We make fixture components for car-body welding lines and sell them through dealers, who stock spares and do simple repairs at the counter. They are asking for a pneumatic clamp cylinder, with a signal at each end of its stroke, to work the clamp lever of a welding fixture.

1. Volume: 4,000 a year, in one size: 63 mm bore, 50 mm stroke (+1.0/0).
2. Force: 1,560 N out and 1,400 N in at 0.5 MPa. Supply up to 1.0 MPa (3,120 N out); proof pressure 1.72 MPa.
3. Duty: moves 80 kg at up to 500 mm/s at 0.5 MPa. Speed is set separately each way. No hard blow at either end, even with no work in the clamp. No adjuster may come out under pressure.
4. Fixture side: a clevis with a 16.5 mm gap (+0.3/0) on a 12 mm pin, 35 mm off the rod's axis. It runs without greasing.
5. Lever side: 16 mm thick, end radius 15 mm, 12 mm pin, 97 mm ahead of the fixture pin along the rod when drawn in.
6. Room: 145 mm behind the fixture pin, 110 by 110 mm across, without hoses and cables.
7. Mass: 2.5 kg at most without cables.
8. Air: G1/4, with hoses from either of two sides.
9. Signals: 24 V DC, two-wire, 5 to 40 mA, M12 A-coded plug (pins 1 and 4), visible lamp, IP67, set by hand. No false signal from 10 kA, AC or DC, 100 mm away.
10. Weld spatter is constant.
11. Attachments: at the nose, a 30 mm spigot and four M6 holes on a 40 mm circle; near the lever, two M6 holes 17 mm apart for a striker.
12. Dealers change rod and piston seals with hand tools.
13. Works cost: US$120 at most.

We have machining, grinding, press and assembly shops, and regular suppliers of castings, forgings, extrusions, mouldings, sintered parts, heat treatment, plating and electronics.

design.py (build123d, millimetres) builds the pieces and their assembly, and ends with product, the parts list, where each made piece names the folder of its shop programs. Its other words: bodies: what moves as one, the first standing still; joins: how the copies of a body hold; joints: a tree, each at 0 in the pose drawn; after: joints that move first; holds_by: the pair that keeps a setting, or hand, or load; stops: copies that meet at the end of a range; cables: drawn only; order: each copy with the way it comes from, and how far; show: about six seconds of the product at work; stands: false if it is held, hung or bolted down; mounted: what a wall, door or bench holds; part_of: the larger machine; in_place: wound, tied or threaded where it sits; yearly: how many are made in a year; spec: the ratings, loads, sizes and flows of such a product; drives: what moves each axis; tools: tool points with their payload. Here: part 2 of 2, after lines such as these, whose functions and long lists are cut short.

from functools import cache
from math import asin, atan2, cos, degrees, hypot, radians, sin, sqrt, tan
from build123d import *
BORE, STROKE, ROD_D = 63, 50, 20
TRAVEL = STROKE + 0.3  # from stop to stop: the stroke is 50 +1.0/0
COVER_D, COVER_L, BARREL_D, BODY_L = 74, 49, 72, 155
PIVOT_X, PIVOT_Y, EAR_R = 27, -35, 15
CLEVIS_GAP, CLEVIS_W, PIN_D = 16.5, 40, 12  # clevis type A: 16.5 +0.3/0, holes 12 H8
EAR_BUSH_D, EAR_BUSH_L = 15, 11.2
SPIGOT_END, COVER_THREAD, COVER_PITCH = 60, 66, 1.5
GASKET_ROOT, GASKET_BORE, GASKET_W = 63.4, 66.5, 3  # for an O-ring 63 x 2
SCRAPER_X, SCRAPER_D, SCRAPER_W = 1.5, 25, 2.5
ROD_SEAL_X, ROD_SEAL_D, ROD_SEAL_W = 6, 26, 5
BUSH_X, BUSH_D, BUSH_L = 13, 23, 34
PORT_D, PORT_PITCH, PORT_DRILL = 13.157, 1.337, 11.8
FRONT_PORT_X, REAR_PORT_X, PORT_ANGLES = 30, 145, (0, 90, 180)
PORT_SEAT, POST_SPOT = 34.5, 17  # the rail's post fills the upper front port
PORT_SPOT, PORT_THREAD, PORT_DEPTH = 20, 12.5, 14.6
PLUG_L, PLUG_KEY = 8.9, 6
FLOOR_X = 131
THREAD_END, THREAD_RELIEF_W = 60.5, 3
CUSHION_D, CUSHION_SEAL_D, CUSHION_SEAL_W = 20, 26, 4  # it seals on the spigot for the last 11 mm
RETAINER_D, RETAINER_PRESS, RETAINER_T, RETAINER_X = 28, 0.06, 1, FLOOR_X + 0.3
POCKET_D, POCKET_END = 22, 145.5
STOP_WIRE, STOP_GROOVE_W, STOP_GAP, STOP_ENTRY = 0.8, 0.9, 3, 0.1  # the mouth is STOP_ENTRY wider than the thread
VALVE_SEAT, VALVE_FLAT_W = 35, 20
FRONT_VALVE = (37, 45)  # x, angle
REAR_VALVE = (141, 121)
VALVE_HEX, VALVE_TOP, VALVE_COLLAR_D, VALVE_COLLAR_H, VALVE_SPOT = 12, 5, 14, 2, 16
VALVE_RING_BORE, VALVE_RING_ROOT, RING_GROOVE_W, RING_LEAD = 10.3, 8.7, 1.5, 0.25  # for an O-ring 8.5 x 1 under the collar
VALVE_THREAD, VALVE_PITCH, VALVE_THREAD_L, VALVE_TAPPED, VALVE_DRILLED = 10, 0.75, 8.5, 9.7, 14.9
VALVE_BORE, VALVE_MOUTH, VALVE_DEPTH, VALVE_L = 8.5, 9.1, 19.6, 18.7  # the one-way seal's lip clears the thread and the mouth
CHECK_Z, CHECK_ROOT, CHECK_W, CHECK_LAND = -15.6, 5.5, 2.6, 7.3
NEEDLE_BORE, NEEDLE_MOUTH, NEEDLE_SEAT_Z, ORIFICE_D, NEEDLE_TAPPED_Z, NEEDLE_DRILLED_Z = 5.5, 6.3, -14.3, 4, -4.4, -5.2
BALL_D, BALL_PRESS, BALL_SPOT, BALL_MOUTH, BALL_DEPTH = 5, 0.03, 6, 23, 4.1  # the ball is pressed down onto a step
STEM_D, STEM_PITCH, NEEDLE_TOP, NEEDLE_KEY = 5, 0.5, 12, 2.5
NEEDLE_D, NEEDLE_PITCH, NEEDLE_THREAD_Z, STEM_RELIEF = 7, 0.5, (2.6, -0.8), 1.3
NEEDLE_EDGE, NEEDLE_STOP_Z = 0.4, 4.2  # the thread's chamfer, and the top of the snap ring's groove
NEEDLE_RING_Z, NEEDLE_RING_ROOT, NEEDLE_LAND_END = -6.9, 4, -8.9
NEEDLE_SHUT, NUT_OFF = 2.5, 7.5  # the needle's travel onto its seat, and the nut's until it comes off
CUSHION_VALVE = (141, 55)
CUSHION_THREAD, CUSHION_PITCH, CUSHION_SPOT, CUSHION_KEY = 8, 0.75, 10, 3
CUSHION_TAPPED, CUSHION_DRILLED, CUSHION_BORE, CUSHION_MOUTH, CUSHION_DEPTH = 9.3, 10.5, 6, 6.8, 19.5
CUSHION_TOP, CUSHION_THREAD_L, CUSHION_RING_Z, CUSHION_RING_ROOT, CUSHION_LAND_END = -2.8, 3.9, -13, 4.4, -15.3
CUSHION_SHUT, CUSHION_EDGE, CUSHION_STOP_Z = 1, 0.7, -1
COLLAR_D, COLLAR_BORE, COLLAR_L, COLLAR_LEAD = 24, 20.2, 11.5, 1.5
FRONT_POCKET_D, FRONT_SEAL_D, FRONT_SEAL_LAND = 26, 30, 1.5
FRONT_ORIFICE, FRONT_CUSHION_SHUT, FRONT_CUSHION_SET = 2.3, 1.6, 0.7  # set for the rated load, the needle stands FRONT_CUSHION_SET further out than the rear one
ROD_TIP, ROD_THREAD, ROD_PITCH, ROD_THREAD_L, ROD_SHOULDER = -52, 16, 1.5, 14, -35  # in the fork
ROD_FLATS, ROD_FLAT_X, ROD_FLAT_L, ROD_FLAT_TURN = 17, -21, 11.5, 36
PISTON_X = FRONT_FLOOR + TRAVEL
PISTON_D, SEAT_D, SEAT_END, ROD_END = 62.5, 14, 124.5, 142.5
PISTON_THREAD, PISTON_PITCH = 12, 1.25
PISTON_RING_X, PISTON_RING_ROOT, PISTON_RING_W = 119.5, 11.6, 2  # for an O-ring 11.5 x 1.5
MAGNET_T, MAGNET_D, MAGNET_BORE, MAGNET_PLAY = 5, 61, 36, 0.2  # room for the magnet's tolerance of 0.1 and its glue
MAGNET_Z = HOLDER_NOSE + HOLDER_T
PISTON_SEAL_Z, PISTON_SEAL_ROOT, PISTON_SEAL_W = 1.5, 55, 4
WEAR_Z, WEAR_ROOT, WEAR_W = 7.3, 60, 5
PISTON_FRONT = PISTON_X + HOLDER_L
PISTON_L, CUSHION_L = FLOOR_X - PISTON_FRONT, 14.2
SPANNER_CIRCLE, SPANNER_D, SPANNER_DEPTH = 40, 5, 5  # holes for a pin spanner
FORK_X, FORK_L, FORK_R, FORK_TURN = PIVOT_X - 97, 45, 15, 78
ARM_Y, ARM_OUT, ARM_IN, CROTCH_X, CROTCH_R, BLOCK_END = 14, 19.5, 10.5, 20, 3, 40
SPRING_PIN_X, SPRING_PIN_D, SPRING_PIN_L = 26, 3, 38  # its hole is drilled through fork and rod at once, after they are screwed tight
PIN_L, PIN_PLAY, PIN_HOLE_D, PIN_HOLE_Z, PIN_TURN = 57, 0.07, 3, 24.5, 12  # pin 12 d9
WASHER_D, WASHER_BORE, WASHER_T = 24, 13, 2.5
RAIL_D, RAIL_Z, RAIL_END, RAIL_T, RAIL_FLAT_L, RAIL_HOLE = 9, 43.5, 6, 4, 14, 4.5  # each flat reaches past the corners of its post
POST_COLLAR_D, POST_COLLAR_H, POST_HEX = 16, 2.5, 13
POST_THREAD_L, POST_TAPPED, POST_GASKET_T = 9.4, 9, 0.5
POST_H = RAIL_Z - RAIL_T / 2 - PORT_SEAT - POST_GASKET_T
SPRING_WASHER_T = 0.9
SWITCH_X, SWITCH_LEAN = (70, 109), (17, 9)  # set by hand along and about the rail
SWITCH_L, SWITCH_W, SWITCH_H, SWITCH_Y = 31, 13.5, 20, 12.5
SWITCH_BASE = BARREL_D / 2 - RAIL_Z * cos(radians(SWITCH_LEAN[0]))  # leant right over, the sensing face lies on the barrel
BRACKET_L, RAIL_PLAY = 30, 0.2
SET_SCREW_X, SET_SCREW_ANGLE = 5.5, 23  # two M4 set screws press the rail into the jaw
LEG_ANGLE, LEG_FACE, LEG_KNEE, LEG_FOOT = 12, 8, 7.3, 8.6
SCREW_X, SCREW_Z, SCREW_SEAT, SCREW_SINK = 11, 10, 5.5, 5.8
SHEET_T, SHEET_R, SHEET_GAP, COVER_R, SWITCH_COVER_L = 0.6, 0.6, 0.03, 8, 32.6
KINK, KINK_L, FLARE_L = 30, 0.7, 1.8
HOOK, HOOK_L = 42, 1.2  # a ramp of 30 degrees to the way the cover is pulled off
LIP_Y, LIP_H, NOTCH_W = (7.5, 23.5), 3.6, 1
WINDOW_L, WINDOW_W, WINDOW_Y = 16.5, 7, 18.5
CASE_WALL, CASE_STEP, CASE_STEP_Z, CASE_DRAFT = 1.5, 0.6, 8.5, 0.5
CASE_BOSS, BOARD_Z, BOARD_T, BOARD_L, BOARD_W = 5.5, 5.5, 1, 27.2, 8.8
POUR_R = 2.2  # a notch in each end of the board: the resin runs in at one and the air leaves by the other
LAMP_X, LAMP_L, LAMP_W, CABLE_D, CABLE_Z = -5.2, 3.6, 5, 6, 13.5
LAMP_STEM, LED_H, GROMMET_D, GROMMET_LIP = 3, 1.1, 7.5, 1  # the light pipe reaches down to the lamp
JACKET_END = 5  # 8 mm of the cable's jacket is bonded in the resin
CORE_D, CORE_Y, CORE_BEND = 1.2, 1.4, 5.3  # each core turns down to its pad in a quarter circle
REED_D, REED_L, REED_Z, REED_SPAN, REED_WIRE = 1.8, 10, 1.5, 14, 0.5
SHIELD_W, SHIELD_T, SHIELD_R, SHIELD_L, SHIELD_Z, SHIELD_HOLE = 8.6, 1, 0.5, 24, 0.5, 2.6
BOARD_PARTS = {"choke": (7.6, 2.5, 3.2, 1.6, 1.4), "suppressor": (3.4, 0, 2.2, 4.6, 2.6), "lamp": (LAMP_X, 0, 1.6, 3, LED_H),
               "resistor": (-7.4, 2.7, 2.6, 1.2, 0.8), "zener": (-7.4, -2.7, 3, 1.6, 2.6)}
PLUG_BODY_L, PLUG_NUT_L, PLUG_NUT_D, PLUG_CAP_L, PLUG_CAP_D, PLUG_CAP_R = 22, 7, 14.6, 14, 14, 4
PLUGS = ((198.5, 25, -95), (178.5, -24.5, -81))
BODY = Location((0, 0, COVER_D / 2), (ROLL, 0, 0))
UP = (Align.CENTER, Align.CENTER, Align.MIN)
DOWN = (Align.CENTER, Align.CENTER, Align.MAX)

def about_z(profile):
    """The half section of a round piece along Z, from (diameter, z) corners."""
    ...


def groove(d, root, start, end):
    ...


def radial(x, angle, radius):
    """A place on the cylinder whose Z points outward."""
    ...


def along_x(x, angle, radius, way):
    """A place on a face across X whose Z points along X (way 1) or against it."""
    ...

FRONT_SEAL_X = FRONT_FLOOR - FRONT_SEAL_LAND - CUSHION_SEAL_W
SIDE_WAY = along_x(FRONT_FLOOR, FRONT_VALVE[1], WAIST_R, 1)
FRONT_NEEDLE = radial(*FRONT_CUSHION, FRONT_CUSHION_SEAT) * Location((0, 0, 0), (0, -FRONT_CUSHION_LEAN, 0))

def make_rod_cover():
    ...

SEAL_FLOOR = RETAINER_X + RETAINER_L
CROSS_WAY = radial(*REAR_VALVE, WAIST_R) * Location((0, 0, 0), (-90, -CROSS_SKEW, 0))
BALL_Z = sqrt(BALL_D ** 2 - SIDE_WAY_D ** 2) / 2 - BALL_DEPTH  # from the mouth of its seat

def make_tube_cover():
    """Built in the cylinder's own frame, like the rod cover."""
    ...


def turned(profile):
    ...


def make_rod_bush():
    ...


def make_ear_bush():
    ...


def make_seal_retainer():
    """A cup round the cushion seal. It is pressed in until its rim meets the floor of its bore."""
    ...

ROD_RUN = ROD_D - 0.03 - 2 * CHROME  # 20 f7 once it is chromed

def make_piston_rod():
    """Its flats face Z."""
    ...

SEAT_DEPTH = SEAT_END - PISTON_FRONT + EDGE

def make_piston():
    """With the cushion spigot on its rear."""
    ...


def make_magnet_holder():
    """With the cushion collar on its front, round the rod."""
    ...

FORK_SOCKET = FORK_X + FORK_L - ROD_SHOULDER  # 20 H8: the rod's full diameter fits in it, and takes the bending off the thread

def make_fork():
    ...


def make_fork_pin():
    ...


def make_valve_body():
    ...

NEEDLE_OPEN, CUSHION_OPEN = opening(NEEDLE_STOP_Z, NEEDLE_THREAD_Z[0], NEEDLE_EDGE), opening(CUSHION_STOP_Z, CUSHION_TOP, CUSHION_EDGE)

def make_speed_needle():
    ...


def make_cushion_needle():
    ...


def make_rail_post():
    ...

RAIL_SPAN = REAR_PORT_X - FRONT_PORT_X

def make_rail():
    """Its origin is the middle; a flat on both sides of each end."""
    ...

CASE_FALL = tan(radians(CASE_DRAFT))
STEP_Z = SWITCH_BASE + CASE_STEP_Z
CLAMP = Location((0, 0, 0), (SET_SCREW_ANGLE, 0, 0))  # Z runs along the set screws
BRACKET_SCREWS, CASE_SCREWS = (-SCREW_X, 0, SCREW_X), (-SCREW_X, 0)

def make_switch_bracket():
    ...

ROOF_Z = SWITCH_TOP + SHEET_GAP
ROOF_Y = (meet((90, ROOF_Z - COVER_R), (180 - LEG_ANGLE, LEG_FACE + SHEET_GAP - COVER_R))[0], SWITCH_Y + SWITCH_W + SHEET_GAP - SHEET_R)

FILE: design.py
LEG_WALL = LEG_KNEE - (SHEET_R - SHEET_GAP) * tan(radians(HOOK / 2)) + ROOF_Y[0] * sin(radians(LEG_ANGLE)) + (ROOF_Z - COVER_R) * cos(radians(LEG_ANGLE))
LEG_FOLDS = [(0, 90 - LEG_ANGLE, COVER_R), (LEG_WALL, HOOK, SHEET_R), (HOOK_L, 0, 0)]
CLIP_FOLDS = [(0, 90, SHEET_R), (ROOF_Z - SHEET_R - STEP_Z, KINK, SHEET_R), (KINK_L, -2 * KINK, SHEET_R), (FLARE_L, 0, 0)]
LIP_X = SWITCH_COVER_L / 2 - SHEET_T - SHEET_R
LIP_FOLDS = [(0, 90, SHEET_R), (LIP_H - SHEET_T - SHEET_R, 0, 0)]
NOTCH_X = LIP_X - 0.4


def folded(start, way, folds, t=SHEET_T):
    """The section of a strip whose inner face leaves start level, to the right (way 1) or the left, and folds downward."""
    sides = []
    for lift in (0, t):
        at, heading, edges = Vector(start[0], start[1] + lift), Vector(way, 0), []
        for flat, angle, radius in folds:
            if flat:
                edges.append(Edge.make_line(at, at + heading * flat))
                at += heading * flat
            if angle:
                turn = -way * angle
                centre = at + heading.rotate(Axis.Z, 90 if turn > 0 else -90) * (radius + (lift if angle > 0 else t - lift))
                middle, end = (centre + (at - centre).rotate(Axis.Z, turn * k) for k in (0.5, 1))
                edges.append(Edge.make_three_point_arc(at, middle, end))
                at, heading = end, heading.rotate(Axis.Z, turn)
        sides.append((edges, at))
    ends = [Edge.make_line(sides[0][1], sides[1][1]), Edge.make_line(start, (start[0], start[1] + t))]
    return Face(Wire([*sides[0][0], *sides[1][0], *ends]))


def make_switch_cover():
    """A spring clip, pushed straight on and pulled straight off: it snaps 0.6 under the bracket's leg and as far under the step of the switch."""
    with BuildPart() as cover:
        with BuildSketch(Plane.XY.offset(ROOF_Z)):
            with Locations((0, ROOF_Y[0])):
                Rectangle(SWITCH_COVER_L, ROOF_Y[1] - ROOF_Y[0], align=(Align.CENTER, Align.MIN))
            with Locations((0, WINDOW_Y)):
                RectangleRounded(WINDOW_L, WINDOW_W, 0.5, mode=Mode.SUBTRACT)
            for way in (1, -1):
                with Locations((way * (LIP_X + 2), sum(LIP_Y) / 2)):
                    Rectangle(4, LIP_Y[1] - LIP_Y[0], mode=Mode.SUBTRACT)
                with Locations((way * (NOTCH_X + 2), LIP_Y[0] - NOTCH_W / 2), (way * (NOTCH_X + 2), LIP_Y[1] + NOTCH_W / 2)):
                    Rectangle(4, NOTCH_W, mode=Mode.SUBTRACT)
        extrude(amount=SHEET_T)
        extrude(Plane.YZ * folded((ROOF_Y[0], ROOF_Z), -1, LEG_FOLDS), amount=SWITCH_COVER_L / 2, both=True)
        extrude(Plane.YZ * folded((ROOF_Y[1], ROOF_Z), 1, CLIP_FOLDS), amount=SWITCH_COVER_L / 2, both=True)
        for way in (1, -1):
            extrude(Plane.XZ.offset(-sum(LIP_Y) / 2) * folded((way * LIP_X, ROOF_Z), way, LIP_FOLDS), amount=(LIP_Y[1] - LIP_Y[0]) / 2, both=True)
    return cover.part


CASE_SCREW_Z = SCREW_Z - SWITCH_BASE
ROOM_L, ROOM_W, ROOM_H = SWITCH_L - 2 * CASE_WALL, SWITCH_W - 2 * CASE_STEP - 2 * CASE_WALL + 0.2, SWITCH_H - CASE_WALL
CABLE_ENTRY = Location((ROOM_L / 2 - CABLE_Z * CASE_FALL, 0, CABLE_Z), (0, 90, 0))
LEDGE_X, LEDGE = 5.4, (1.2, 1.6)  # ribs on which the board stops


@cache
def switch_outside():
    with BuildPart() as case:
        with BuildSketch(Plane.XY.offset(CASE_STEP_Z)):
            RectangleRounded(SWITCH_L, SWITCH_W, 0.8)
        extrude(amount=SWITCH_H - CASE_STEP_Z, taper=CASE_DRAFT)
        fillet(case.faces().sort_by(Axis.Z)[-1].edges(), 0.6)
        with BuildSketch(Plane.XY.offset(CASE_STEP_Z)):
            RectangleRounded(SWITCH_L, SWITCH_W - 2 * CASE_STEP, 0.8)
        extrude(amount=-CASE_STEP_Z, taper=CASE_DRAFT)
    return case.part


@cache
def switch_room():
    """The hollow of the case, open at the sensing face, round two screw bosses and four ribs."""
    with BuildPart() as room:
        with BuildSketch():
            RectangleRounded(ROOM_L, ROOM_W, 0.6)
        extrude(amount=ROOM_H, taper=CASE_DRAFT)
        fillet(room.faces().sort_by(Axis.Z)[-1].edges(), 0.4)
        with BuildSketch(Plane.XZ) as bosses:
            for x, wide in zip(CASE_SCREWS, (CASE_BOSS, 0)):  # the front one runs on into the end wall
                with Locations((x - wide / 2, CASE_SCREW_Z - CASE_BOSS / 2)):
                    Trapezoid(CASE_BOSS + wide + 0.3, 2 * CASE_BOSS, 89, rotation=180, align=(Align.CENTER, Align.MAX))
            fillet(bosses.vertices().group_by(Axis.Y)[0], CASE_BOSS / 2 - 0.2)
        extrude(amount=SWITCH_W, both=True, mode=Mode.SUBTRACT)
        with BuildSketch(Plane.XY.offset(BOARD_Z + BOARD_T)):
            with GridLocations(2 * LEDGE_X, ROOM_W, 2, 2):
                Rectangle(*LEDGE)
        extrude(amount=ROOM_H, taper=-CASE_DRAFT, mode=Mode.SUBTRACT)
    return room.part


def lamp_window():
    with BuildPart() as window:
        with BuildSketch(Plane.XY.offset(ROOM_H)):
            with Locations((LAMP_X, 0)):
                RectangleRounded(LAMP_L, LAMP_W, 0.5)
        extrude(amount=CASE_WALL, taper=-2)
    return window.part


def make_switch_case():
    with BuildPart() as case:
        add(switch_outside())
        add([switch_room(), lamp_window()], mode=Mode.SUBTRACT)
        with Locations(*[Location((x, 0, CASE_SCREW_Z), (90, 0, 0)) for x in CASE_SCREWS]):
            Cylinder(1.5, SWITCH_W + 1, mode=Mode.SUBTRACT)
        with Locations(CABLE_ENTRY):
            Cylinder(GROMMET_D / 2, 2 * CASE_WALL, align=UP, mode=Mode.SUBTRACT)
            Cylinder(GROMMET_D / 2, 0.1, align=DOWN, mode=Mode.SUBTRACT)
    return case.part


BOARD_CORNER, REED_HOLE, REED_PAD = 1, 0.8, 1.4
BOARD_TOP = BOARD_Z + BOARD_T
CORE_PAD_X = JACKET_END - CORE_BEND


def make_switch_board():
    with BuildPart() as board:
        with BuildSketch():
            RectangleRounded(BOARD_L, BOARD_W, BOARD_CORNER)
            with GridLocations(BOARD_L, 1, 2, 1):
                Circle(POUR_R, mode=Mode.SUBTRACT)
            with GridLocations(REED_SPAN, 1, 2, 1):
                Circle(REED_HOLE / 2, mode=Mode.SUBTRACT)
        extrude(amount=BOARD_T)
    return board.part


SHIELD_FLAT = SHIELD_W / 2 - SHIELD_T - SHIELD_R
SHIELD_FOLDS = [(0, 90, SHIELD_R), (BOARD_Z - SHIELD_Z - SHIELD_T - SHIELD_R, 0, 0)]


def make_reed_shield():
    """Soft iron that leads the field of the welding current past the reed and its leads. It is open toward the barrel, at -Z."""
    with BuildPart() as shield:
        Box(SHIELD_L, 2 * SHIELD_FLAT, SHIELD_T, align=UP)
        with GridLocations(REED_SPAN, 1, 2, 1):
            Cylinder(SHIELD_HOLE / 2, SHIELD_T, align=UP, mode=Mode.SUBTRACT)
        for way in (1, -1):
            extrude(Plane.YZ * folded((way * SHIELD_FLAT, 0), way, SHIELD_FOLDS, SHIELD_T), amount=SHIELD_L / 2, both=True)
    return shield.part


SHIELD_PLACE = Location((0, 0, BOARD_Z - SHIELD_T))


# ---------------------------------------------------------------- bought parts

def o_ring(bore, cord):
    with BuildPart() as ring:
        Torus((bore + cord) / 2, cord / 2)
    return ring.part


def snap_ring(d):
    """Round wire for a bore d, with its top at z = 0."""
    with BuildPart() as ring:
        with BuildSketch(Plane.XZ):
            with Locations((d / 2, -STOP_WIRE / 2)):
                Circle(STOP_WIRE / 2)
        revolve(axis=Axis.Z, revolution_arc=360 - 2 * degrees(asin(STOP_GAP / d)))
    return ring.part


def lip_seal(bore, outer, height, lip, heel=(0.3, 0.3)):
    """A U-cup for a gland from bore to outer. Its heel, at z = 0, stands back inside and outside; its lips stand out by lip."""
    inside, outside, tip = bore + heel[0], outer - heel[1], (outer - bore) * 0.3
    return turned([(inside, 0), (outside, 0), (outside, height * 0.35), (outer + 2 * lip, height * 0.9), (outer + 2 * lip - tip, height),
                   ((inside + outside) / 2, height * 0.45), (bore - 2 * lip + tip, height), (bore - 2 * lip, height * 0.9), (inside, height * 0.35)])


def cushion_seal(spigot, outer, pocket):
    """Its heel covers the step from its groove down to the pocket."""
    return lip_seal(spigot, outer, CUSHION_SEAL_W - 0.1, 0.35, heel=(pocket - spigot, 0))


def make_grommet():
    """Grips the cable, and dams the resin while it is poured."""
    hole = CABLE_D - 0.4
    return turned([(hole, -GROMMET_LIP), (GROMMET_D + 1, -GROMMET_LIP), (GROMMET_D + 1, 0), (GROMMET_D + 0.2, 0), (GROMMET_D + 0.2, CASE_WALL), (hole, CASE_WALL)])


def make_piston_seal():
    w, crest = PISTON_SEAL_W - 0.6, BORE + 0.8
    return turned([(PISTON_SEAL_ROOT - 0.4, 0.4), (PISTON_SEAL_ROOT + 1, 0), (PISTON_SEAL_ROOT + 3.5, 0.5), (crest - 2.4, 0.1), (crest, 1.2),
                   (crest, w - 1.2), (crest - 2.4, w - 0.1), (PISTON_SEAL_ROOT + 3.5, w - 0.5), (PISTON_SEAL_ROOT + 1, w), (PISTON_SEAL_ROOT - 0.4, w - 0.4)])


def split_ring(outer, bore, height, gap):
    with BuildPart() as ring:
        Cylinder(outer / 2, height, align=UP)
        Cylinder(bore / 2, height, align=UP, mode=Mode.SUBTRACT)
        if gap:
            Box(outer, gap, height, align=(Align.MIN, Align.CENTER, Align.MIN), mode=Mode.SUBTRACT)
    return ring.part


def hex_socket(z, key, depth):
    with BuildPart() as socket:
        with BuildSketch(Plane.XY.offset(z)):
            RegularPolygon(key / 2, 6, major_radius=False)
        extrude(amount=-depth)
    return socket.part


def socket_part(profile, key, depth):
    """A screw or plug from its half section, top first."""
    with BuildPart() as screw:
        revolve(about_z([(0, profile[0][1]), *profile, (0, profile[-1][1])]), Axis.Z)
        add(hex_socket(profile[0][1], key, depth), mode=Mode.SUBTRACT)
    return screw.part


def cap_screw(d, length, head, key):
    return socket_part([(head * 0.9, d), (head, d * 0.9), (head, 0), (d, 0), (d, 0.12 * d - length), (0.76 * d, -length)], key, 0.55 * d)


def make_lock_nut():
    with BuildPart() as nut:
        with BuildSketch():
            RegularPolygon(4, 6, major_radius=False)
        extrude(amount=2.5)
        revolve(about_z([(STEM_D, 0), (8, 0), (9.4, 0.4), (9.4, 2.1), (8, 2.5), (STEM_D, 2.5)]), Axis.Z, mode=Mode.INTERSECT)
    return nut.part


def make_ball():
    with BuildPart() as ball:
        Sphere(BALL_D / 2)
    return ball.part


def make_split_pin():
    """Half-round wire along Y through the fork pin, eye up, legs spread."""
    wire, slit, r = 1.3, 0.05, PIN_D / 2
    with BuildPart() as pin:
        with Locations((0, r + 2.4)):
            Torus(1.9, 0.75)
        for side, spread, length in ((1, 23, 18.5), (-1, 1, 17.5)):
            for start, angle, run in ((r + 0.8, 0, 2 * r + 1.6), (-r - 0.3, spread, length)):
                with BuildSketch(Plane((side * slit, start, 0), x_dir=(0, 0, 1), z_dir=Vector(0, -1).rotate(Axis.Z, side * angle))):
                    Circle(wire - 0.05 * bool(angle))
                    Rectangle(3 * wire, 3 * wire, align=(Align.CENTER, Align.MIN if side > 0 else Align.MAX), mode=Mode.SUBTRACT)
                extrude(amount=run)
    return pin.part


def make_scraper():
    """A close coil of flat bronze wire that hugs the rod."""
    wide, thick, pitch, turns = 1.9, 0.6, 0.7, 2.25
    radius = (ROD_RUN - 0.2 + wide) / 2
    with BuildPart() as coil:
        with BuildLine() as line:
            Helix(pitch, pitch * turns, radius, center=(0, 0, thick / 2))
        with BuildSketch(Plane.XZ):
            with Locations((radius, thick / 2)):
                Rectangle(wide, thick)
        sweep(path=line.line, is_frenet=True)
    return coil.part


def make_reed():
    """A glass reed contact with its leads bent up through the board."""
    with BuildPart() as reed:
        with Locations((0, 0, REED_Z)):
            Cylinder(REED_D / 2, REED_L, rotation=(0, 90, 0))
        fillet(reed.edges().filter_by(GeomType.CIRCLE), 0.5)
        with BuildLine(Plane.XZ) as lead:
            top = BOARD_TOP + 0.5
            FilletPolyline((-REED_SPAN / 2, top), (-REED_SPAN / 2, REED_Z), (REED_SPAN / 2, REED_Z), (REED_SPAN / 2, top), radius=0.8)
        with BuildSketch(Plane((-REED_SPAN / 2, 0, top))):
            Circle(REED_WIRE / 2)
        sweep(path=lead.line)
    return reed.part


def make_light_pipe():
    with BuildPart() as pipe:
        add(lamp_window())
        with Locations((LAMP_X, 0, ROOM_H)):
            Cylinder(LAMP_STEM / 2, ROOM_H - BOARD_TOP - LED_H, align=DOWN)
    return pipe.part

def make_potting():
    """Clear epoxy, poured into the upturned case under vacuum. It buries the board, the cores and the end of the jacket, and passes the lamp's light."""
    with BuildPart() as resin:
        add(switch_room())
        add([Location((0, 0, BOARD_Z)) * make_switch_board(), make_reed(), make_light_pipe(), SHIELD_PLACE * make_reed_shield()], mode=Mode.SUBTRACT)
        with Locations((0, 0, BOARD_Z)), GridLocations(REED_SPAN, 1, 2, 1):  # the reed's solder joints
            Cylinder(REED_PAD / 2, BOARD_T + 0.6, align=UP, mode=Mode.SUBTRACT)
        for x, y, *room in BOARD_PARTS.values():
            with Locations((x, y, BOARD_TOP)):
                Box(*room, align=UP, mode=Mode.SUBTRACT)
        with Locations(CABLE_ENTRY * Location((0, 0, -GROMMET_LIP))):
            Cylinder(GROMMET_D / 2 + 0.5, CASE_WALL, align=UP, mode=Mode.SUBTRACT)
        with Locations(Location((JACKET_END, 0, CABLE_Z), (0, 90, 0))):
            Cylinder(CABLE_D / 2, SWITCH_L / 2, align=UP, mode=Mode.SUBTRACT)
        with BuildSketch(Plane.XY.offset(BOARD_TOP)):
            with Locations((CORE_PAD_X, CORE_Y), (CORE_PAD_X, -CORE_Y)):
                Circle(CORE_D / 2)
        revolve(axis=Axis((JACKET_END, 0, BOARD_TOP), (0, 1, 0)), revolution_arc=90, mode=Mode.SUBTRACT)
    return resin.part


PLUG_FACE = PLUG_BODY_L + PLUG_NUT_L + 9
PLUG_NECK = groove(10, 8.6, PLUG_BODY_L, PLUG_BODY_L + 2)[1:]  # keeps the nut on


def make_plug():
    """Moulded body with a ribbed strain relief, contact carrier and four pins."""
    ribs = [point for k in range(3) for point in groove(9 + 0.5 * k, 7.8 + 0.5 * k, 1.2 + 2 * k, 2 + 2 * k)]
    with BuildPart() as plug:
        revolve(about_z([(0, 2), (CABLE_D, 2), (CABLE_D, 0), (8.6, 0), *ribs, (11.4, 9), (13, PLUG_BODY_L), *PLUG_NECK, (10, PLUG_FACE),
                         (8.4, PLUG_FACE), (8.4, PLUG_FACE - 8), (0, PLUG_FACE - 8)]), Axis.Z)
        with Locations((0, 0, PLUG_FACE - 8)), PolarLocations(2.5, 4, 45):
            Cylinder(0.5, 6, align=UP)
        with Locations((4.2, 0, PLUG_FACE - 8)):  # key
            Cylinder(0.7, 8, align=UP)
    return plug.part


def make_plug_nut():
    end = PLUG_BODY_L + PLUG_NUT_L
    return turned([*PLUG_NECK[::-1], (PLUG_NUT_D - 1, PLUG_BODY_L), (PLUG_NUT_D, PLUG_BODY_L + 0.5), (PLUG_NUT_D, end - 0.5), (PLUG_NUT_D - 1, end),
                   (12, end), (12, PLUG_FACE), (10, PLUG_FACE)])


def make_plug_cap():
    with BuildPart() as cap:
        with Locations((0, 0, PLUG_BODY_L + PLUG_NUT_L)):
            Cylinder(PLUG_CAP_D / 2, PLUG_CAP_L, align=UP)
            fillet(cap.edges().sort_by(Axis.Z)[-1], PLUG_CAP_R)
            Cylinder(5.95, PLUG_CAP_L - 3, align=UP, mode=Mode.SUBTRACT)
            fillet(cap.edges().filter_by(GeomType.CIRCLE).group_by(Axis.Z)[0].sort_by(SortBy.RADIUS)[-1], 0.6)
    return cap.part


# ---------------------------------------------------------------- places

def on_axis(x, way=1):
    """On the bore, with Z to the rear (way 1) or to the nose."""
    return BODY * along_x(x, 0, 0, way)


def lift(z, flip=False):
    return Location((0, 0, z), (180 * flip, 0, 0))


FORK = BODY * Location((FORK_X, 0, 0), (FORK_TURN, 0, 0))
PIN = FORK * Location((0, 0, 0), (0, 0, PIN_TURN))
VALVES = [BODY * radial(*valve, VALVE_SEAT) for valve in (FRONT_VALVE, REAR_VALVE)]
CUSHIONS = [BODY * radial(*CUSHION_VALVE, VALVE_SEAT), BODY * FRONT_NEEDLE]
CUSHION_NEEDLES = [place * lift(z) for place, z in zip(CUSHIONS, (0, FRONT_CUSHION_SET))]
BALL_SEATS = [BODY * CROSS_WAY * lift(BALL_MOUTH), BODY * SIDE_WAY]
PORTS = {angle: [BODY * radial(x, angle, PORT_SEAT) for x in (FRONT_PORT_X, REAR_PORT_X)] for angle in PORT_ANGLES}
RAIL_TOP = POST_GASKET_T + POST_H + RAIL_T
# the front switch hangs beyond the rail, the rear one before it; both cables leave to the rear
BRACKETS = [BODY * Location((x, 0, RAIL_Z)) * Location((0, 0, 0), (0, 0, turn)) * Location((0, 0, 0), (-lean, 0, 0))
            for x, turn, lean in zip(SWITCH_X, (0, 180), SWITCH_LEAN)]
SWITCHES = [bracket * Location((0, SWITCH_Y + SWITCH_W / 2, SWITCH_BASE), (0, 0, turn)) for bracket, turn in zip(BRACKETS, (0, 180))]
PLUG_PLACES = [Location((x, y, PLUG_NUT_D / 2), (0, 0, heading)) * Location((0, 0, 0), (0, 90, 0)) for x, y, heading in PLUGS]

if __name__ == "__main__":
    ear_bush, valve_body, speed_needle, lock_nut, post = make_ear_bush(), make_valve_body(), make_speed_needle(), make_lock_nut(), make_rail_post()
    bracket, switch_cover, case, board = make_switch_bracket(), make_switch_cover(), make_switch_case(), make_switch_board()
    shield, reed, light_pipe, grommet, potting = make_reed_shield(), make_reed(), make_light_pipe(), make_grommet(), make_potting()
    plug, plug_nut, plug_cap, split_pin, needle_ring = make_plug(), make_plug_nut(), make_plug_cap(), make_split_pin(), snap_ring(NEEDLE_D)
    cushion_needle, cushion_ring, ball = make_cushion_needle(), snap_ring(CUSHION_THREAD), make_ball()
    check_seal = lip_seal(CHECK_ROOT, VALVE_BORE, CHECK_W - 0.3, 0.15, heel=(-0.1, VALVE_BORE - CHECK_LAND))
    port_plug = socket_part([(PORT_D - 1, 0), (PORT_D, -0.5), (PORT_D, 0.7 - PLUG_L), (PORT_D - 1.4, -PLUG_L)], PLUG_KEY, 4.5)
    set_screw = socket_part([(4, 0), (4, -5.52), (3.1, -6)], 2, 2.34)
    rail_screw, switch_screw = cap_screw(4, 12, 7, 3), cap_screw(3, 16, 5.5, 2.5)
    washer, spring_washer = split_ring(WASHER_D, WASHER_BORE, WASHER_T, 0), split_ring(7.6, 4.1, SPRING_WASHER_T, 0.5)
    assembly = Compound(children=[
        BODY * make_rod_cover(),  # Rod cover-1
        BODY * make_tube_cover(),  # Tube cover-1
        *[BODY * Location((PIVOT_X, PIVOT_Y, 0)) * lift(0, flip) * lift(CLEVIS_W / 2 - EAR_BUSH_L - 0.1) * ear_bush for flip in (False, True)],  # Ear bush
        on_axis(BUSH_X) * make_rod_bush(),  # Rod bush-1
        on_axis(ROD_SEAL_X) * lip_seal(ROD_D, ROD_SEAL_D, ROD_SEAL_W - 0.5, 0.3),  # Rod seal-1
        on_axis(SCRAPER_X + 0.15) * make_scraper(),  # Scraper-1
        on_axis(COVER_L + GASKET_W / 2) * o_ring(63, 2),  # Tube gasket-1
        on_axis(SEAL_FLOOR, -1) * cushion_seal(CUSHION_D, CUSHION_SEAL_D, POCKET_D),  # Cushion seal-1
        on_axis(FRONT_SEAL_X) * cushion_seal(COLLAR_D, FRONT_SEAL_D, FRONT_POCKET_D),  # Front cushion seal-1
        on_axis(RETAINER_X) * make_seal_retainer(),  # Seal retainer-1
        BODY * Location((0, 0, 0), (FORK_TURN - ROD_FLAT_TURN, 0, 0)) * make_piston_rod(),  # Piston rod-1
        on_axis(PISTON_X) * make_magnet_holder(),  # Magnet holder-1
        on_axis(PISTON_X + MAGNET_Z) * split_ring(MAGNET_D, MAGNET_BORE, MAGNET_T, 0),  # Magnet-1
        on_axis(PISTON_FRONT) * make_piston(),  # Piston-1
        on_axis(PISTON_RING_X + PISTON_RING_W / 2) * o_ring(11.5, 1.5),  # Piston gasket-1
        on_axis(PISTON_FRONT + PISTON_SEAL_Z + 0.3) * make_piston_seal(),  # Piston seal-1
        on_axis(PISTON_FRONT + WEAR_Z + 0.1) * split_ring(BORE - 0.08, WEAR_ROOT, WEAR_W - 0.2, 1.5),  # Wear ring-1
        FORK * make_fork(),  # Fork-1
        FORK * Location((SPRING_PIN_X, 0, -SPRING_PIN_L / 2)) * split_ring(SPRING_PIN_D + 0.04, SPRING_PIN_D - 1.2, SPRING_PIN_L, 0.4),  # Spring pin-1
        PIN * make_fork_pin(),  # Fork pin-1
        *[PIN * lift(0, flip) * lift(CLEVIS_W / 2 + 0.3) * washer for flip in (False, True)],  # Pin washer
        *[PIN * lift(z) * split_pin for z in (PIN_HOLE_Z, -PIN_HOLE_Z)],  # Split pin
        *[place * Location((0, 0, 0), (0, 0, 15)) * valve_body for place in VALVES],  # Valve body
        *[place * lift(-RING_GROOVE_W / 2) * o_ring(8.5, 1) for place in VALVES],  # Valve gasket
        VALVES[0] * lift(CHECK_Z - CHECK_W) * check_seal,  # Check seal-1
        VALVES[1] * lift(CHECK_Z, True) * check_seal,  # Check seal-2
        *[place * speed_needle for place in VALVES],  # Speed needle
        *[place * lift(NEEDLE_RING_Z - RING_GROOVE_W / 2) * o_ring(4, 1) for place in VALVES],  # Needle gasket
        *[place * lift(NEEDLE_STOP_Z) * needle_ring for place in VALVES],  # Needle snap ring
        *[place * lift(VALVE_TOP) * lock_nut for place in VALVES],  # Lock nut
        *[place * cushion_needle for place in CUSHION_NEEDLES],  # Cushion needle
        *[place * lift(CUSHION_RING_Z - RING_GROOVE_W / 2) * o_ring(4.2, 1) for place in CUSHION_NEEDLES],  # Cushion gasket
        *[place * lift(CUSHION_STOP_Z) * cushion_ring for place in CUSHIONS],  # Cushion snap ring
        *[place * lift(BALL_Z) * ball for place in BALL_SEATS],  # Ball plug
        *[place * port_plug for place in PORTS[180]],  # Port plug
        *[place * split_ring(POST_COLLAR_D, PORT_D + 0.15, POST_GASKET_T, 0) for place in PORTS[0]],  # Post gasket
        *[place * lift(POST_GASKET_T) * post for place in PORTS[0]],  # Rail post
        BODY * Location((FRONT_PORT_X + RAIL_SPAN / 2, 0, RAIL_Z)) * make_rail(),  # Rail-1
        *[place * lift(RAIL_TOP) * spring_washer for place in PORTS[0]],  # Spring washer
        *[place * lift(RAIL_TOP + SPRING_WASHER_T) * rail_screw for place in PORTS[0]],  # Rail screw
        *[place * bracket for place in BRACKETS],  # Switch bracket
        *[place * CLAMP * Location((x, 0, RAIL_D / 2 + 6)) * set_screw for place in BRACKETS for x in (SET_SCREW_X, -SET_SCREW_X)],  # Set screw
        *[place * Location((hand * x, SCREW_SEAT, SCREW_Z), (90, 0, 0)) * switch_screw for place, hand in zip(BRACKETS, (1, -1)) for x in CASE_SCREWS],  # Switch screw
        *[place * switch_cover for place in BRACKETS],  # Switch cover
        *[place * case for place in SWITCHES],  # Switch case
        *[place * lift(BOARD_Z) * board for place in SWITCHES],  # Switch board
        *[place * reed for place in SWITCHES],  # Reed contact
        *[place * SHIELD_PLACE * shield for place in SWITCHES],  # Reed shield
        *[place * light_pipe for place in SWITCHES],  # Light pipe
        *[place * CABLE_ENTRY * grommet for place in SWITCHES],  # Grommet
        *[place * potting for place in SWITCHES],  # Potting
        *[place * plug for place in PLUG_PLACES],  # Plug
        *[place * plug_nut for place in PLUG_PLACES],  # Plug nut
        *[place * plug_cap for place in PLUG_PLACES],  # Plug cap
    ])


# ---------------------------------------------------------------- product

def at(place, x=0, y=0, z=0):
    return [round(v, 3) for v in (place * Location((x, y, z))).position]


def way(place, x=0, y=0, z=1):
    return [round(v, 5) for v in (place * Location((x, y, z))).position - place.position]


def made(folder, material, finish, **more):
    return {"folder": folder, "material": material, "finish": finish, **more}


def bought(name, material, finish, grams, **more):
    return {"bought": name, "material": material, "finish": finish, "grams": grams, **more}


def thread(male, d, pitch, place, start, end):
    return {"male": male, "d": d, "pitch": pitch, "from": at(place, z=start), "to": at(place, z=end)}


def put(copies, place, z=1, travel=40, **more):
    """A step of the order: the copies come in along the place's Z, from above (z = 1) or below."""
    return {"put": copies.split(", "), "from": way(place, z=z), "travel": travel, **more}


def switch_steps(n):
    bracket, switch = BRACKETS[n - 1], SWITCHES[n - 1]
    return [
        {"group": f"board {n}", "steps": [{"put": [f"Switch board-{n}"]}, put(f"Reed shield-{n}", switch, -1, 10), put(f"Reed contact-{n}", switch, -1, 10)]},
        {"group": f"switch {n}", "steps": [{"put": [f"Switch case-{n}"]}, put(f"Light pipe-{n}", switch, 1, 15), put(f"Grommet-{n}", switch * CABLE_ENTRY, 1, 10),
                                           put(f"@board {n}", switch, -1, 15), {"put": [f"Potting-{n}"], "in_place": "poured"}]},
        {"group": f"sensor {n}", "steps": [
            {"put": [f"Switch bracket-{n}"]}, put(f"Set screw-{2 * n - 1}, Set screw-{2 * n}", bracket * CLAMP, 1, 12),
            {"put": [f"@switch {n}"], "from": way(bracket, 0, 1, 0), "travel": 10},
            {"put": [f"Switch screw-{2 * n - 1}", f"Switch screw-{2 * n}"], "from": way(bracket, 0, -1, 0), "travel": 30}]}]


def valve_steps(n):
    valve = VALVES[n - 1]
    return [
        {"group": f"needle {n}", "steps": [{"put": [f"Speed needle-{n}"]}, put(f"Needle gasket-{n}", valve, -1, 12)]},
        {"group": f"valve {n}", "steps": [{"put": [f"Valve body-{n}"]}, put(f"Valve gasket-{n}", valve, -1, 15), put(f"Check seal-{n}", valve, -1, 10),
                                          put(f"@needle {n}", valve, 1, 25), put(f"Needle snap ring-{n}", valve, 1, 12), put(f"Lock nut-{n}", valve, 1, 12)]},
        put(f"@valve {n}", valve, 1, 25)]


def cushion_steps(n):
    valve = CUSHIONS[n - 1]
    return [{"group": f"cushion {n}", "steps": [{"put": [f"Cushion needle-{n}"]}, put(f"Cushion gasket-{n}", valve, -1, 12)]},
            put(f"@cushion {n}", valve, 1, 25), put(f"Cushion snap ring-{n}", valve, 1, 10)]


def cushion_joint(name, n, travel, cover):
    valve = CUSHIONS[n - 1]
    return {"name": name, "type": "screw", "on": "body", "moves": f"{name} needle", "at": at(valve), "axis": way(valve), "pitch": CUSHION_PITCH,
            "range": travel, "holds_by": [f"Cushion gasket-{n}", cover]}


def needle_joints(name, n):
    """The lock nut is backed off first. The needle then runs from its seat to its snap ring."""
    valve = VALVES[n - 1]
    screw = {"type": "screw", "at": at(valve), "axis": way(valve), "holds_by": [f"Lock nut-{n}", f"Valve body-{n}"]}
    return [{"name": f"{name} speed", "on": "body", "moves": f"{name} needle", "pitch": NEEDLE_PITCH, **screw,
             "range": NEEDLE_RANGE, "after": {f"{name} lock": 360 * (NEEDLE_SHUT + 0.2) / STEM_PITCH}},
            {"name": f"{name} lock", "on": f"{name} needle", "moves": f"{name} nut", "pitch": STEM_PITCH, **screw, "comes_out": True,
             "range": [0, 360 * NUT_OFF / STEM_PITCH]}]


def needle_stops(joint, travel, copy, seat, ring):
    return [{"joint": joint, "at": end, "between": [copy, stop]} for end, stop in zip(travel, (seat, ring))]


def switch_copies(n):
    return [*[f"{piece}-{n}" for piece in ("Switch bracket", "Switch cover", "Switch case", "Switch board", "Reed contact", "Reed shield", "Light pipe", "Grommet", "Potting")],
            *[f"{piece}-{k}" for piece in ("Set screw", "Switch screw") for k in (2 * n - 1, 2 * n)]]


def switch_cables(n, body, route):
    """The blue cable from a switch to its plug, and its two cores down to the board."""
    switch, plug = SWITCHES[n - 1], PLUG_PLACES[n - 1]
    jacket = [[body, at(switch, x, 0, CABLE_Z), way(switch, 1, 0, 0)] for x in (JACKET_END, SWITCH_L / 2 + 6)]
    jacket += [["body", *point] for point in (*route, [at(plug, z=-4), way(plug)], [at(plug, z=2), way(plug)])]
    cores = [{"d": CORE_D, "finish": colour, "through": [[body, at(switch, JACKET_END, side * CORE_Y, BOARD_TOP + CORE_BEND), way(switch, -1, 0, 0)],
                                                         [body, at(switch, CORE_PAD_X, side * CORE_Y, BOARD_TOP), way(switch, z=-1)]]}
             for side, colour in ((1, "brown plastic"), (-1, "blue plastic"))]
    return [{"d": CABLE_D, "finish": "#3f8ff5 plastic", "through": jacket}, *cores]


def air_way(name, port_x, room):
    """The exhaust of one side of the piston: from its room, past its needle, to the far port."""
    return {"of": "air", "bar": 10, "in": room, "out": at(BODY * radial(port_x, 90, PORT_SEAT - PORT_THREAD)), "bore": 1,
            "open": {f"{name} speed": NEEDLE_RANGE[1]}, "shut": {f"{name} speed": NEEDLE_RANGE[0]}}


ROUTES = [[([132, 1, 87], [1, 0, 0]), ([152, 1, 78], [4, -0.8, -3]), ([167, -10, 61], [4, -7, -7]), ([173, -31, 37], [0, -2, -8]), ([171, -20, 24], [-0.5, 9, -2]),
           ([164, 42, 5], [0, 1, -0.1]), ([183, 61, 3], [1, 0, 0]), ([200, 42, 6], [-0.1, -1, 0.1])],
          [([176, -32, 69], [1, 0.2, 0]), ([203, -22, 65], [5, 2.5, -2]), ([213, -10, 46], [-1, 1, -5]), ([201, -9, 22], [-5, 0, -5]), ([183, -9, 10], [-2, -1.8, -0.9])]]
# how far the switches slide: the front one to the rod cover, the rear one to its post, and each to the other
SLIDE_FRONT = COVER_L + SWITCH_L / 2 - SWITCH_X[0]
SLIDE_REAR = REAR_PORT_X - POST_COLLAR_D / 2 - BRACKET_L / 2 - SWITCH_X[1]
SLIDE_GAP = SWITCH_X[1] - SWITCH_X[0] - SWITCH_COVER_L
NEEDLE_RANGE = [round(360 * travel / NEEDLE_PITCH) for travel in (-NEEDLE_SHUT, NEEDLE_OPEN)]
CUSHION_RANGE = [round(360 * travel / CUSHION_PITCH) for travel in (-CUSHION_SHUT, CUSHION_OPEN)]
FRONT_CUSHION_RANGE = [round(360 * (travel - FRONT_CUSHION_SET) / CUSHION_PITCH) for travel in (-FRONT_CUSHION_SHUT, CUSHION_OPEN)]
HERE, AXIS = Location(), along_x(0, 0, 0, 1)
REAR, NOSE = on_axis(0), on_axis(0, -1)
YELLOW_ZINC, NBR = "#cdb45e metal", "rubber NBR"

product = {
    "name": "Pneumatic clamp cylinder 63 x 50 with weld-field-resistant switches",
    "yearly": 4000,
    "part_of": "welding fixture",
    "stands": False,
    "mounted": ["Ear bush-1", "Ear bush-2"],
    "pieces": {
        "Rod cover": made("rod_cover", "aluminium A356", "#a9a397 metal", threads=[
            thread(True, COVER_THREAD, COVER_PITCH, AXIS, COVER_L + GASKET_W, SPIGOT_END),
            *[thread(False, PORT_D, PORT_PITCH, radial(FRONT_PORT_X, angle, PORT_SEAT), 0, -PORT_THREAD) for angle in PORT_ANGLES],
            thread(False, VALVE_THREAD, VALVE_PITCH, radial(*FRONT_VALVE, VALVE_SEAT), -RING_GROOVE_W, -VALVE_TAPPED),
            thread(False, CUSHION_THREAD, CUSHION_PITCH, FRONT_NEEDLE, CUSHION_STOP_Z - STOP_GROOVE_W, -CUSHION_TAPPED)]),
        "Tube cover": made("tube_cover", "aluminium 6061-T6", "#aea694 metal", threads=[
            thread(False, COVER_THREAD, COVER_PITCH, AXIS, COVER_L + GASKET_W, THREAD_END),
            *[thread(False, PORT_D, PORT_PITCH, radial(REAR_PORT_X, angle, PORT_SEAT), 0, -PORT_THREAD) for angle in PORT_ANGLES],
            thread(False, VALVE_THREAD, VALVE_PITCH, radial(*REAR_VALVE, VALVE_SEAT), -RING_GROOVE_W, -VALVE_TAPPED),
            thread(False, CUSHION_THREAD, CUSHION_PITCH, radial(*CUSHION_VALVE, VALVE_SEAT), CUSHION_STOP_Z - STOP_GROOVE_W, -CUSHION_TAPPED)]),
        "Ear bush": made("ear_bush", "sintered bronze", "#c4733a metal"),
        "Rod bush": made("rod_bush", "phosphor bronze", "bronze"),
        "Seal retainer": made("seal_retainer", "free-cutting steel 11SMnPb30", "zinc steel"),
        "Piston rod": made("piston_rod", "steel C45", "chrome", threads=[
            thread(True, ROD_THREAD, ROD_PITCH, AXIS, ROD_TIP, ROD_TIP + ROD_THREAD_L), thread(True, PISTON_THREAD, PISTON_PITCH, AXIS, SEAT_END + 2.5, ROD_END)]),
        "Magnet holder": made("magnet_holder", "aluminium 6061-T6", "aluminium"),
        "Piston": made("piston", "aluminium 6061-T6", "aluminium", threads=[thread(False, PISTON_THREAD, PISTON_PITCH, HERE, SEAT_DEPTH, PISTON_L + CUSHION_L)]),
        "Fork": made("fork", "ductile iron", "blackened steel", threads=[thread(False, ROD_THREAD, ROD_PITCH, AXIS, CROTCH_X, FORK_L - FORK_SOCKET)]),
        "Fork pin": made("fork_pin", "steel C45", "zinc steel"),
        "Valve body": made("valve_body", "free-cutting steel 11SMnPb30", YELLOW_ZINC, threads=[
            thread(True, VALVE_THREAD, VALVE_PITCH, HERE, -RING_GROOVE_W, -VALVE_THREAD_L),
            thread(False, NEEDLE_D, NEEDLE_PITCH, HERE, NEEDLE_STOP_Z - STOP_GROOVE_W, NEEDLE_TAPPED_Z)]),
        "Speed needle": made("speed_needle", "free-cutting steel 11SMnPb30", YELLOW_ZINC, threads=[
            thread(True, STEM_D, STEM_PITCH, HERE, NEEDLE_TOP, NEEDLE_THREAD_Z[0] + STEM_RELIEF), thread(True, NEEDLE_D, NEEDLE_PITCH, HERE, *NEEDLE_THREAD_Z)]),
        "Cushion needle": made("cushion_needle", "free-cutting steel 11SMnPb30", YELLOW_ZINC, threads=[
            thread(True, CUSHION_THREAD, CUSHION_PITCH, HERE, CUSHION_TOP, CUSHION_TOP - CUSHION_THREAD_L)]),
        "Rail post": made("rail_post", "cold-heading steel C10C", YELLOW_ZINC, threads=[thread(True, PORT_D, PORT_PITCH, HERE, -1.5, -POST_THREAD_L)]),
        "Rail": made("rail", "free-cutting steel 11SMnPb30", "zinc steel"),
        "Switch bracket": made("switch_bracket", "aluminium 6063-T6", "aluminium"),
        "Switch cover": made("switch_cover", "stainless steel 304", "stainless steel", flexible=True),
        "Switch case": made("switch_case", "PBT-GF30 V0", "black plastic"),
        "Switch board": made("switch_board", "FR4", "green"),
        "Reed shield": made("reed_shield", "steel DC01", "tin"),
        "Rod seal": bought("rod seal, U-cup 20 x 26 x 4.5 NBR", NBR, "black rubber", 1),
        "Scraper": bought("coil scraper for a 20 rod", "phosphor bronze", "brass", 1.4, flexible=True),
        "Tube gasket": {"bought": "ORING 63x2", "material": NBR},
        "Cushion seal": bought("cushion seal, urethane lip ring 20 x 26 x 4", "TPU", "#d8c690 plastic", 1),
        "Front cushion seal": bought("cushion seal, urethane lip ring 24 x 30 x 4", "TPU", "#d8c690 plastic", 1),
        "Magnet": bought("ring magnet NdFeB N45 61 x 36 x 5, axial", "NdFeB", "nickel", 71),
        "Piston gasket": {"bought": "ORING 11.5x1.5", "material": NBR},
        "Piston seal": bought("piston seal, double-acting 63 x 55 x 3.4 NBR", NBR, "black rubber", 3),
        "Wear ring": bought("wear ring, split, 63 x 60 x 4.8", "acetal (POM)", "white plastic", 2, flexible=True),
        "Spring pin": bought("slotted spring pin 3 x 38", "spring steel", "steel", 1.3),
        "Pin washer": {"bought": "ISO7089 M12", "finish": YELLOW_ZINC},
        "Split pin": bought("split pin JIS B 1351 3 x 32", "steel", YELLOW_ZINC, 1.4, flexible=True),
        "Valve gasket": {"bought": "ORING 8.5x1", "material": NBR},
        "Check seal": bought("one-way lip seal, U-cup 5.5 x 8.5 x 2.3 NBR", NBR, "black rubber", 0.1),
        "Needle gasket": {"bought": "ORING 4x1", "material": NBR},
        "Needle snap ring": bought("round wire snap ring DIN 7993 B for a 7 bore", "spring steel", "steel", 0.07, flexible=True),
        "Cushion snap ring": bought("round wire snap ring DIN 7993 B for an 8 bore", "spring steel", "steel", 0.09, flexible=True),
        "Lock nut": {"bought": "ISO4035 M5x0.5", "finish": YELLOW_ZINC},
        "Cushion gasket": {"bought": "ORING 4.2x1", "material": NBR},
        "Ball plug": {"bought": "BALL 5"},
        "Port plug": bought("sunk socket pipe plug R1/4, 8.9 long, with thread sealant", "steel", "zinc steel", 6, threads=[thread(True, PORT_D, PORT_PITCH, HERE, 0, -PLUG_L)]),
        "Post gasket": bought("sealing washer for G1/4, 13.3 x 16 x 0.5", "aluminium 1050-H14", "aluminium", 0.1),
        "Spring washer": bought("spring washer DIN 127 for M4", "spring steel", YELLOW_ZINC, 0.2),
        "Rail screw": {"bought": "ISO4762 M4x12", "finish": YELLOW_ZINC},
        "Set screw": {"bought": "ISO4026 M4x6"},
        "Switch screw": {"bought": "ISO4762 M3x16"},
        "Reed contact": bought("reed contact 1.8 x 10, normally open, 45 to 50 AT as cropped, 200 V 0.4 A 10 W", "glass", "clear", 0.1),
        "Light pipe": bought("light pipe 3 mm with a 3.6 x 5 head", "PC", "#4a3a18 plastic", 0.1),
        "Grommet": bought("flanged cable grommet for a 6 cable in a 7.5 hole", "rubber CR", "black rubber", 0.1),
        "Potting": bought("clear epoxy potting resin", "epoxy", "clear", 4),
        "Plug": bought("M12 plug, 4 pins, A-coded, moulded on its cable", "PVC", "black plastic", 22),
        "Plug nut": bought("M12 plug, 4 pins, A-coded, moulded on its cable", "brass", "nickel", 7),
        "Plug cap": bought("dust cap for an M12 plug", "PVC", "#dba552 plastic", 1),
    },

    "bodies": {
        "body": ["Rod cover-1", "Tube cover-1"],
        "piston rings": ["Piston seal-1", "Wear ring-1"],
        "rod": ["Piston rod-1", "Magnet holder-1", "Magnet-1", "Piston-1", "Piston gasket-1", "Fork-1", "Spring pin-1"],
        "pin": ["Fork pin-1", "Pin washer-1", "Pin washer-2", "Split pin-1", "Split pin-2"],
        "front needle": ["Speed needle-1", "Needle gasket-1"], "front nut": ["Lock nut-1"],
        "rear needle": ["Speed needle-2", "Needle gasket-2"], "rear nut": ["Lock nut-2"],
        "cushion needle": ["Cushion needle-1", "Cushion gasket-1"], "front cushion needle": ["Cushion needle-2", "Cushion gasket-2"],
        "front switch": switch_copies(1), "rear switch": switch_copies(2),
    },
    "joins": [
        ["Ear bush-1", "Rod cover-1", "press"], ["Ear bush-2", "Rod cover-1", "press"], ["Rod bush-1", "Rod cover-1", "press"],
        ["Seal retainer-1", "Tube cover-1", "press"], ["Ball plug-1", "Tube cover-1", "press"], ["Ball plug-2", "Rod cover-1", "press"],
        ["Spring pin-1", "Fork-1", "press"], ["Spring pin-1", "Piston rod-1", "press"],
        ["Piston-1", "Piston rod-1", "glue"],  # locking compound on the thread and seat
        ["Magnet-1", "Magnet holder-1", "glue"],
        # the soft cap is pushed over the crests of the plug's thread
        *[[f"{a}-{n}", f"{b}-{n}", how] for n in (1, 2) for a, b, how in (
            ("Switch cover", "Switch case", "snap"), ("Reed contact", "Switch board", "solder"), ("Reed shield", "Switch board", "solder"),
            ("Potting", "Switch case", "glue"), ("Potting", "Switch board", "glue"), ("Potting", "Light pipe", "glue"), ("Potting", "Grommet", "glue"),
            ("Plug cap", "Plug nut", "press"))],
    ],
    "joints": [
        {"name": "stroke", "type": "slide", "on": "body", "moves": "piston rings", "at": at(on_axis(PISTON_FRONT)), "axis": way(NOSE), "range": [0, TRAVEL]},
        {"name": "spin", "type": "hinge", "on": "piston rings", "moves": "rod", "at": at(on_axis(PISTON_FRONT)), "axis": way(REAR), "holds_by": ["Piston seal-1", "Piston-1"]},
        {"name": "fork pin", "type": "hinge", "on": "rod", "moves": "pin", "at": at(PIN), "axis": way(PIN)},
        *needle_joints("front", 1), *needle_joints("rear", 2),
        cushion_joint("cushion", 1, CUSHION_RANGE, "Tube cover-1"), cushion_joint("front cushion", 2, FRONT_CUSHION_RANGE, "Rod cover-1"),
        {"name": "front switch", "type": "slide", "on": "body", "moves": "front switch", "at": at(BRACKETS[0]), "axis": way(REAR),
         "range": [SLIDE_FRONT, SLIDE_GAP + SLIDE_REAR], "after": {"rear switch": SLIDE_REAR}, "holds_by": ["Set screw-1", "Rail-1"]},
        {"name": "rear switch", "type": "slide", "on": "body", "moves": "rear switch", "at": at(BRACKETS[1]), "axis": way(REAR),
         "range": [SLIDE_FRONT - SLIDE_GAP, SLIDE_REAR], "after": {"front switch": SLIDE_FRONT}, "holds_by": ["Set screw-3", "Rail-1"]},
    ],
    "stops": [{"joint": "stroke", "at": 0, "between": ["Piston-1", "Tube cover-1"]},
              {"joint": "stroke", "at": TRAVEL, "between": ["Magnet holder-1", "Rod cover-1"]},
              *needle_stops("front speed", NEEDLE_RANGE, "Speed needle-1", "Valve body-1", "Needle snap ring-1"),
              *needle_stops("rear speed", NEEDLE_RANGE, "Speed needle-2", "Valve body-2", "Needle snap ring-2"),
              *needle_stops("cushion", CUSHION_RANGE, "Cushion needle-1", "Tube cover-1", "Cushion snap ring-1"),
              *needle_stops("front cushion", FRONT_CUSHION_RANGE, "Cushion needle-2", "Rod cover-1", "Cushion snap ring-2"),
              {"joint": "front switch", "at": SLIDE_FRONT, "between": ["Switch case-1", "Rod cover-1"]},
              {"joint": "rear switch", "at": SLIDE_REAR, "between": ["Switch bracket-2", "Rail post-2"]}],
    "drives": [{"joint": "stroke", "by": ["Tube cover-1", "Piston seal-1"], "rated": 1560, "peak": 3120, "speed": 500, "brake": False}],
    # Running out with no work in the clamp, the front cushion slows the same load before the holder's solid hub lands on the rod cover.
    "tools": [{"on": "Fork pin-1", "at": at(PIN), "payload_kg": 80}],
    # Air: 0.05 to 1.0 MPa from the fixture's five-port valve into the two far ports; that valve vents the cylinder on a stop.
    # 24 V DC, 5 to 40 mA (or 100 V AC, 5 to 20 mA), from an input of the fixture's controller for each switch: plug pin 1, brown core, choke, reed, lamp, blue core, plug pin 4.
    # The front switch (clamped) is on cable 1 and plug 1, the rear one (open) on cable 2 and plug 2. There is no motor, brake or fan.
    "cables": [*switch_cables(1, "front switch", ROUTES[0]), *switch_cables(2, "rear switch", ROUTES[1])],
    "order": [
        {"put": ["Rod cover-1"]}, put("Ear bush-1", BODY, 1, 20), put("Ear bush-2", BODY, -1, 20), put("Rod bush-1", REAR, 1, 55),
        put("Ball plug-2", REAR, 1, 15), put("Front cushion seal-1", REAR, 1, 15),
        put("Rod seal-1", NOSE, 1, 15), {"put": ["Scraper-1"], "in_place": "wound"}, put("Tube gasket-1", REAR, 1, 15),
        {"group": "piston", "steps": [{"put": ["Piston-1"]}, put("Piston seal-1", NOSE, 1, 10), {"put": ["Wear ring-1"], "in_place": "opened"}]},
        {"group": "rod", "steps": [{"put": ["Piston rod-1"]}, put("Magnet holder-1", REAR, 1, 50), put("Piston gasket-1", REAR), put("Magnet-1", REAR), put("@piston", REAR)]},
        put("@rod", REAR, 1, 120),
        {"group": "retainer", "steps": [{"put": ["Seal retainer-1"]}, put("Cushion seal-1", REAR, 1, 10)]},
        {"group": "tube", "steps": [{"put": ["Tube cover-1"]}, put("Ball plug-1", BODY * CROSS_WAY, 1, 20), put("@retainer", NOSE, 1, 95)]},
        put("@tube", REAR, 1, 105),
        *valve_steps(1), *valve_steps(2), *cushion_steps(1), *cushion_steps(2),
        put("Port plug-1, Port plug-2", BODY, -1, 15), put("Post gasket-1, Post gasket-2", BODY, 1, 10), put("Rail post-1, Rail post-2", BODY, 1, 15),
        # the fork is tightened onto the rod's shoulder with 60 N m; only then is the spring pin's hole drilled through both
        {**put("Fork-1", NOSE), "then": "tighten, and drill the spring pin's hole through fork and rod"}, put("Spring pin-1", FORK, 1, 45),
        put("Fork pin-1", PIN, 1, 60), put("Pin washer-1", PIN, 1, 15), put("Pin washer-2", PIN, -1, 15),
        {"put": ["Split pin-1", "Split pin-2"], "in_place": "opened"},
        *switch_steps(1), *switch_steps(2),
        {"group": "rail", "steps": [{"put": ["Rail-1"]}, put("@sensor 1", NOSE, 1, 70), put("@sensor 2", REAR, 1, 70)]},
        put("@rail", BODY), put("Spring washer-1, Spring washer-2", BODY, 1, 10), put("Rail screw-1, Rail screw-2", BODY, 1, 20),
        put("Switch cover-1", BRACKETS[0]), put("Switch cover-2", BRACKETS[1]),
        *[step for n in (1, 2) for step in ({"put": [f"Plug-{n}", f"Plug nut-{n}"], "from": [0, 0, 1], "travel": 20}, put(f"Plug cap-{n}", PLUG_PLACES[n - 1], 1, 12))],
    ],
    "show": [{"move": {"spin": -FORK_TURN}, "seconds": 1}, {"move": {"stroke": STROKE, "fork pin": 35}, "seconds": 0.8}, {"light": True, "seconds": 0.6},
             {"move": {"stroke": 0, "fork pin": 0}, "seconds": 0.8}, {"move": {"stroke": STROKE, "fork pin": 35}, "seconds": 0.8},
             {"move": {"stroke": 0, "fork pin": 0}, "seconds": 0.8}, {"move": {"spin": 0}, "seconds": 1}],
    "spec": {
        "grams": 2100,
        "volts": 24, "ip": 67,
        "mates": [["Rod cover-1", "G1/4"], ["Tube cover-1", "G1/4"], ["Rod cover-1", "M6"], ["Fork-1", "M6"]],
        "work": [{"drive": "stroke", "by": "fluid", "out": "stroke", "travel": STROKE, "newtons": 1400, "rated": 1560}],
        "loads": [{"in": "Tube cover-1", "bar": 17.2}, {"in": "Rod cover-1", "bar": 17.2},
                  {"on": "Fork pin-1", "newtons": 3120, "way": way(REAR), "at": at(PIN)}],
        "flows": [air_way("front", FRONT_PORT_X, at(on_axis(SPIGOT_END + 10), ROD_D)),
                  air_way("rear", REAR_PORT_X, at(on_axis(FLOOR_X - SPANNER_DEPTH / 2), SPANNER_CIRCLE / 2))],
    },
}
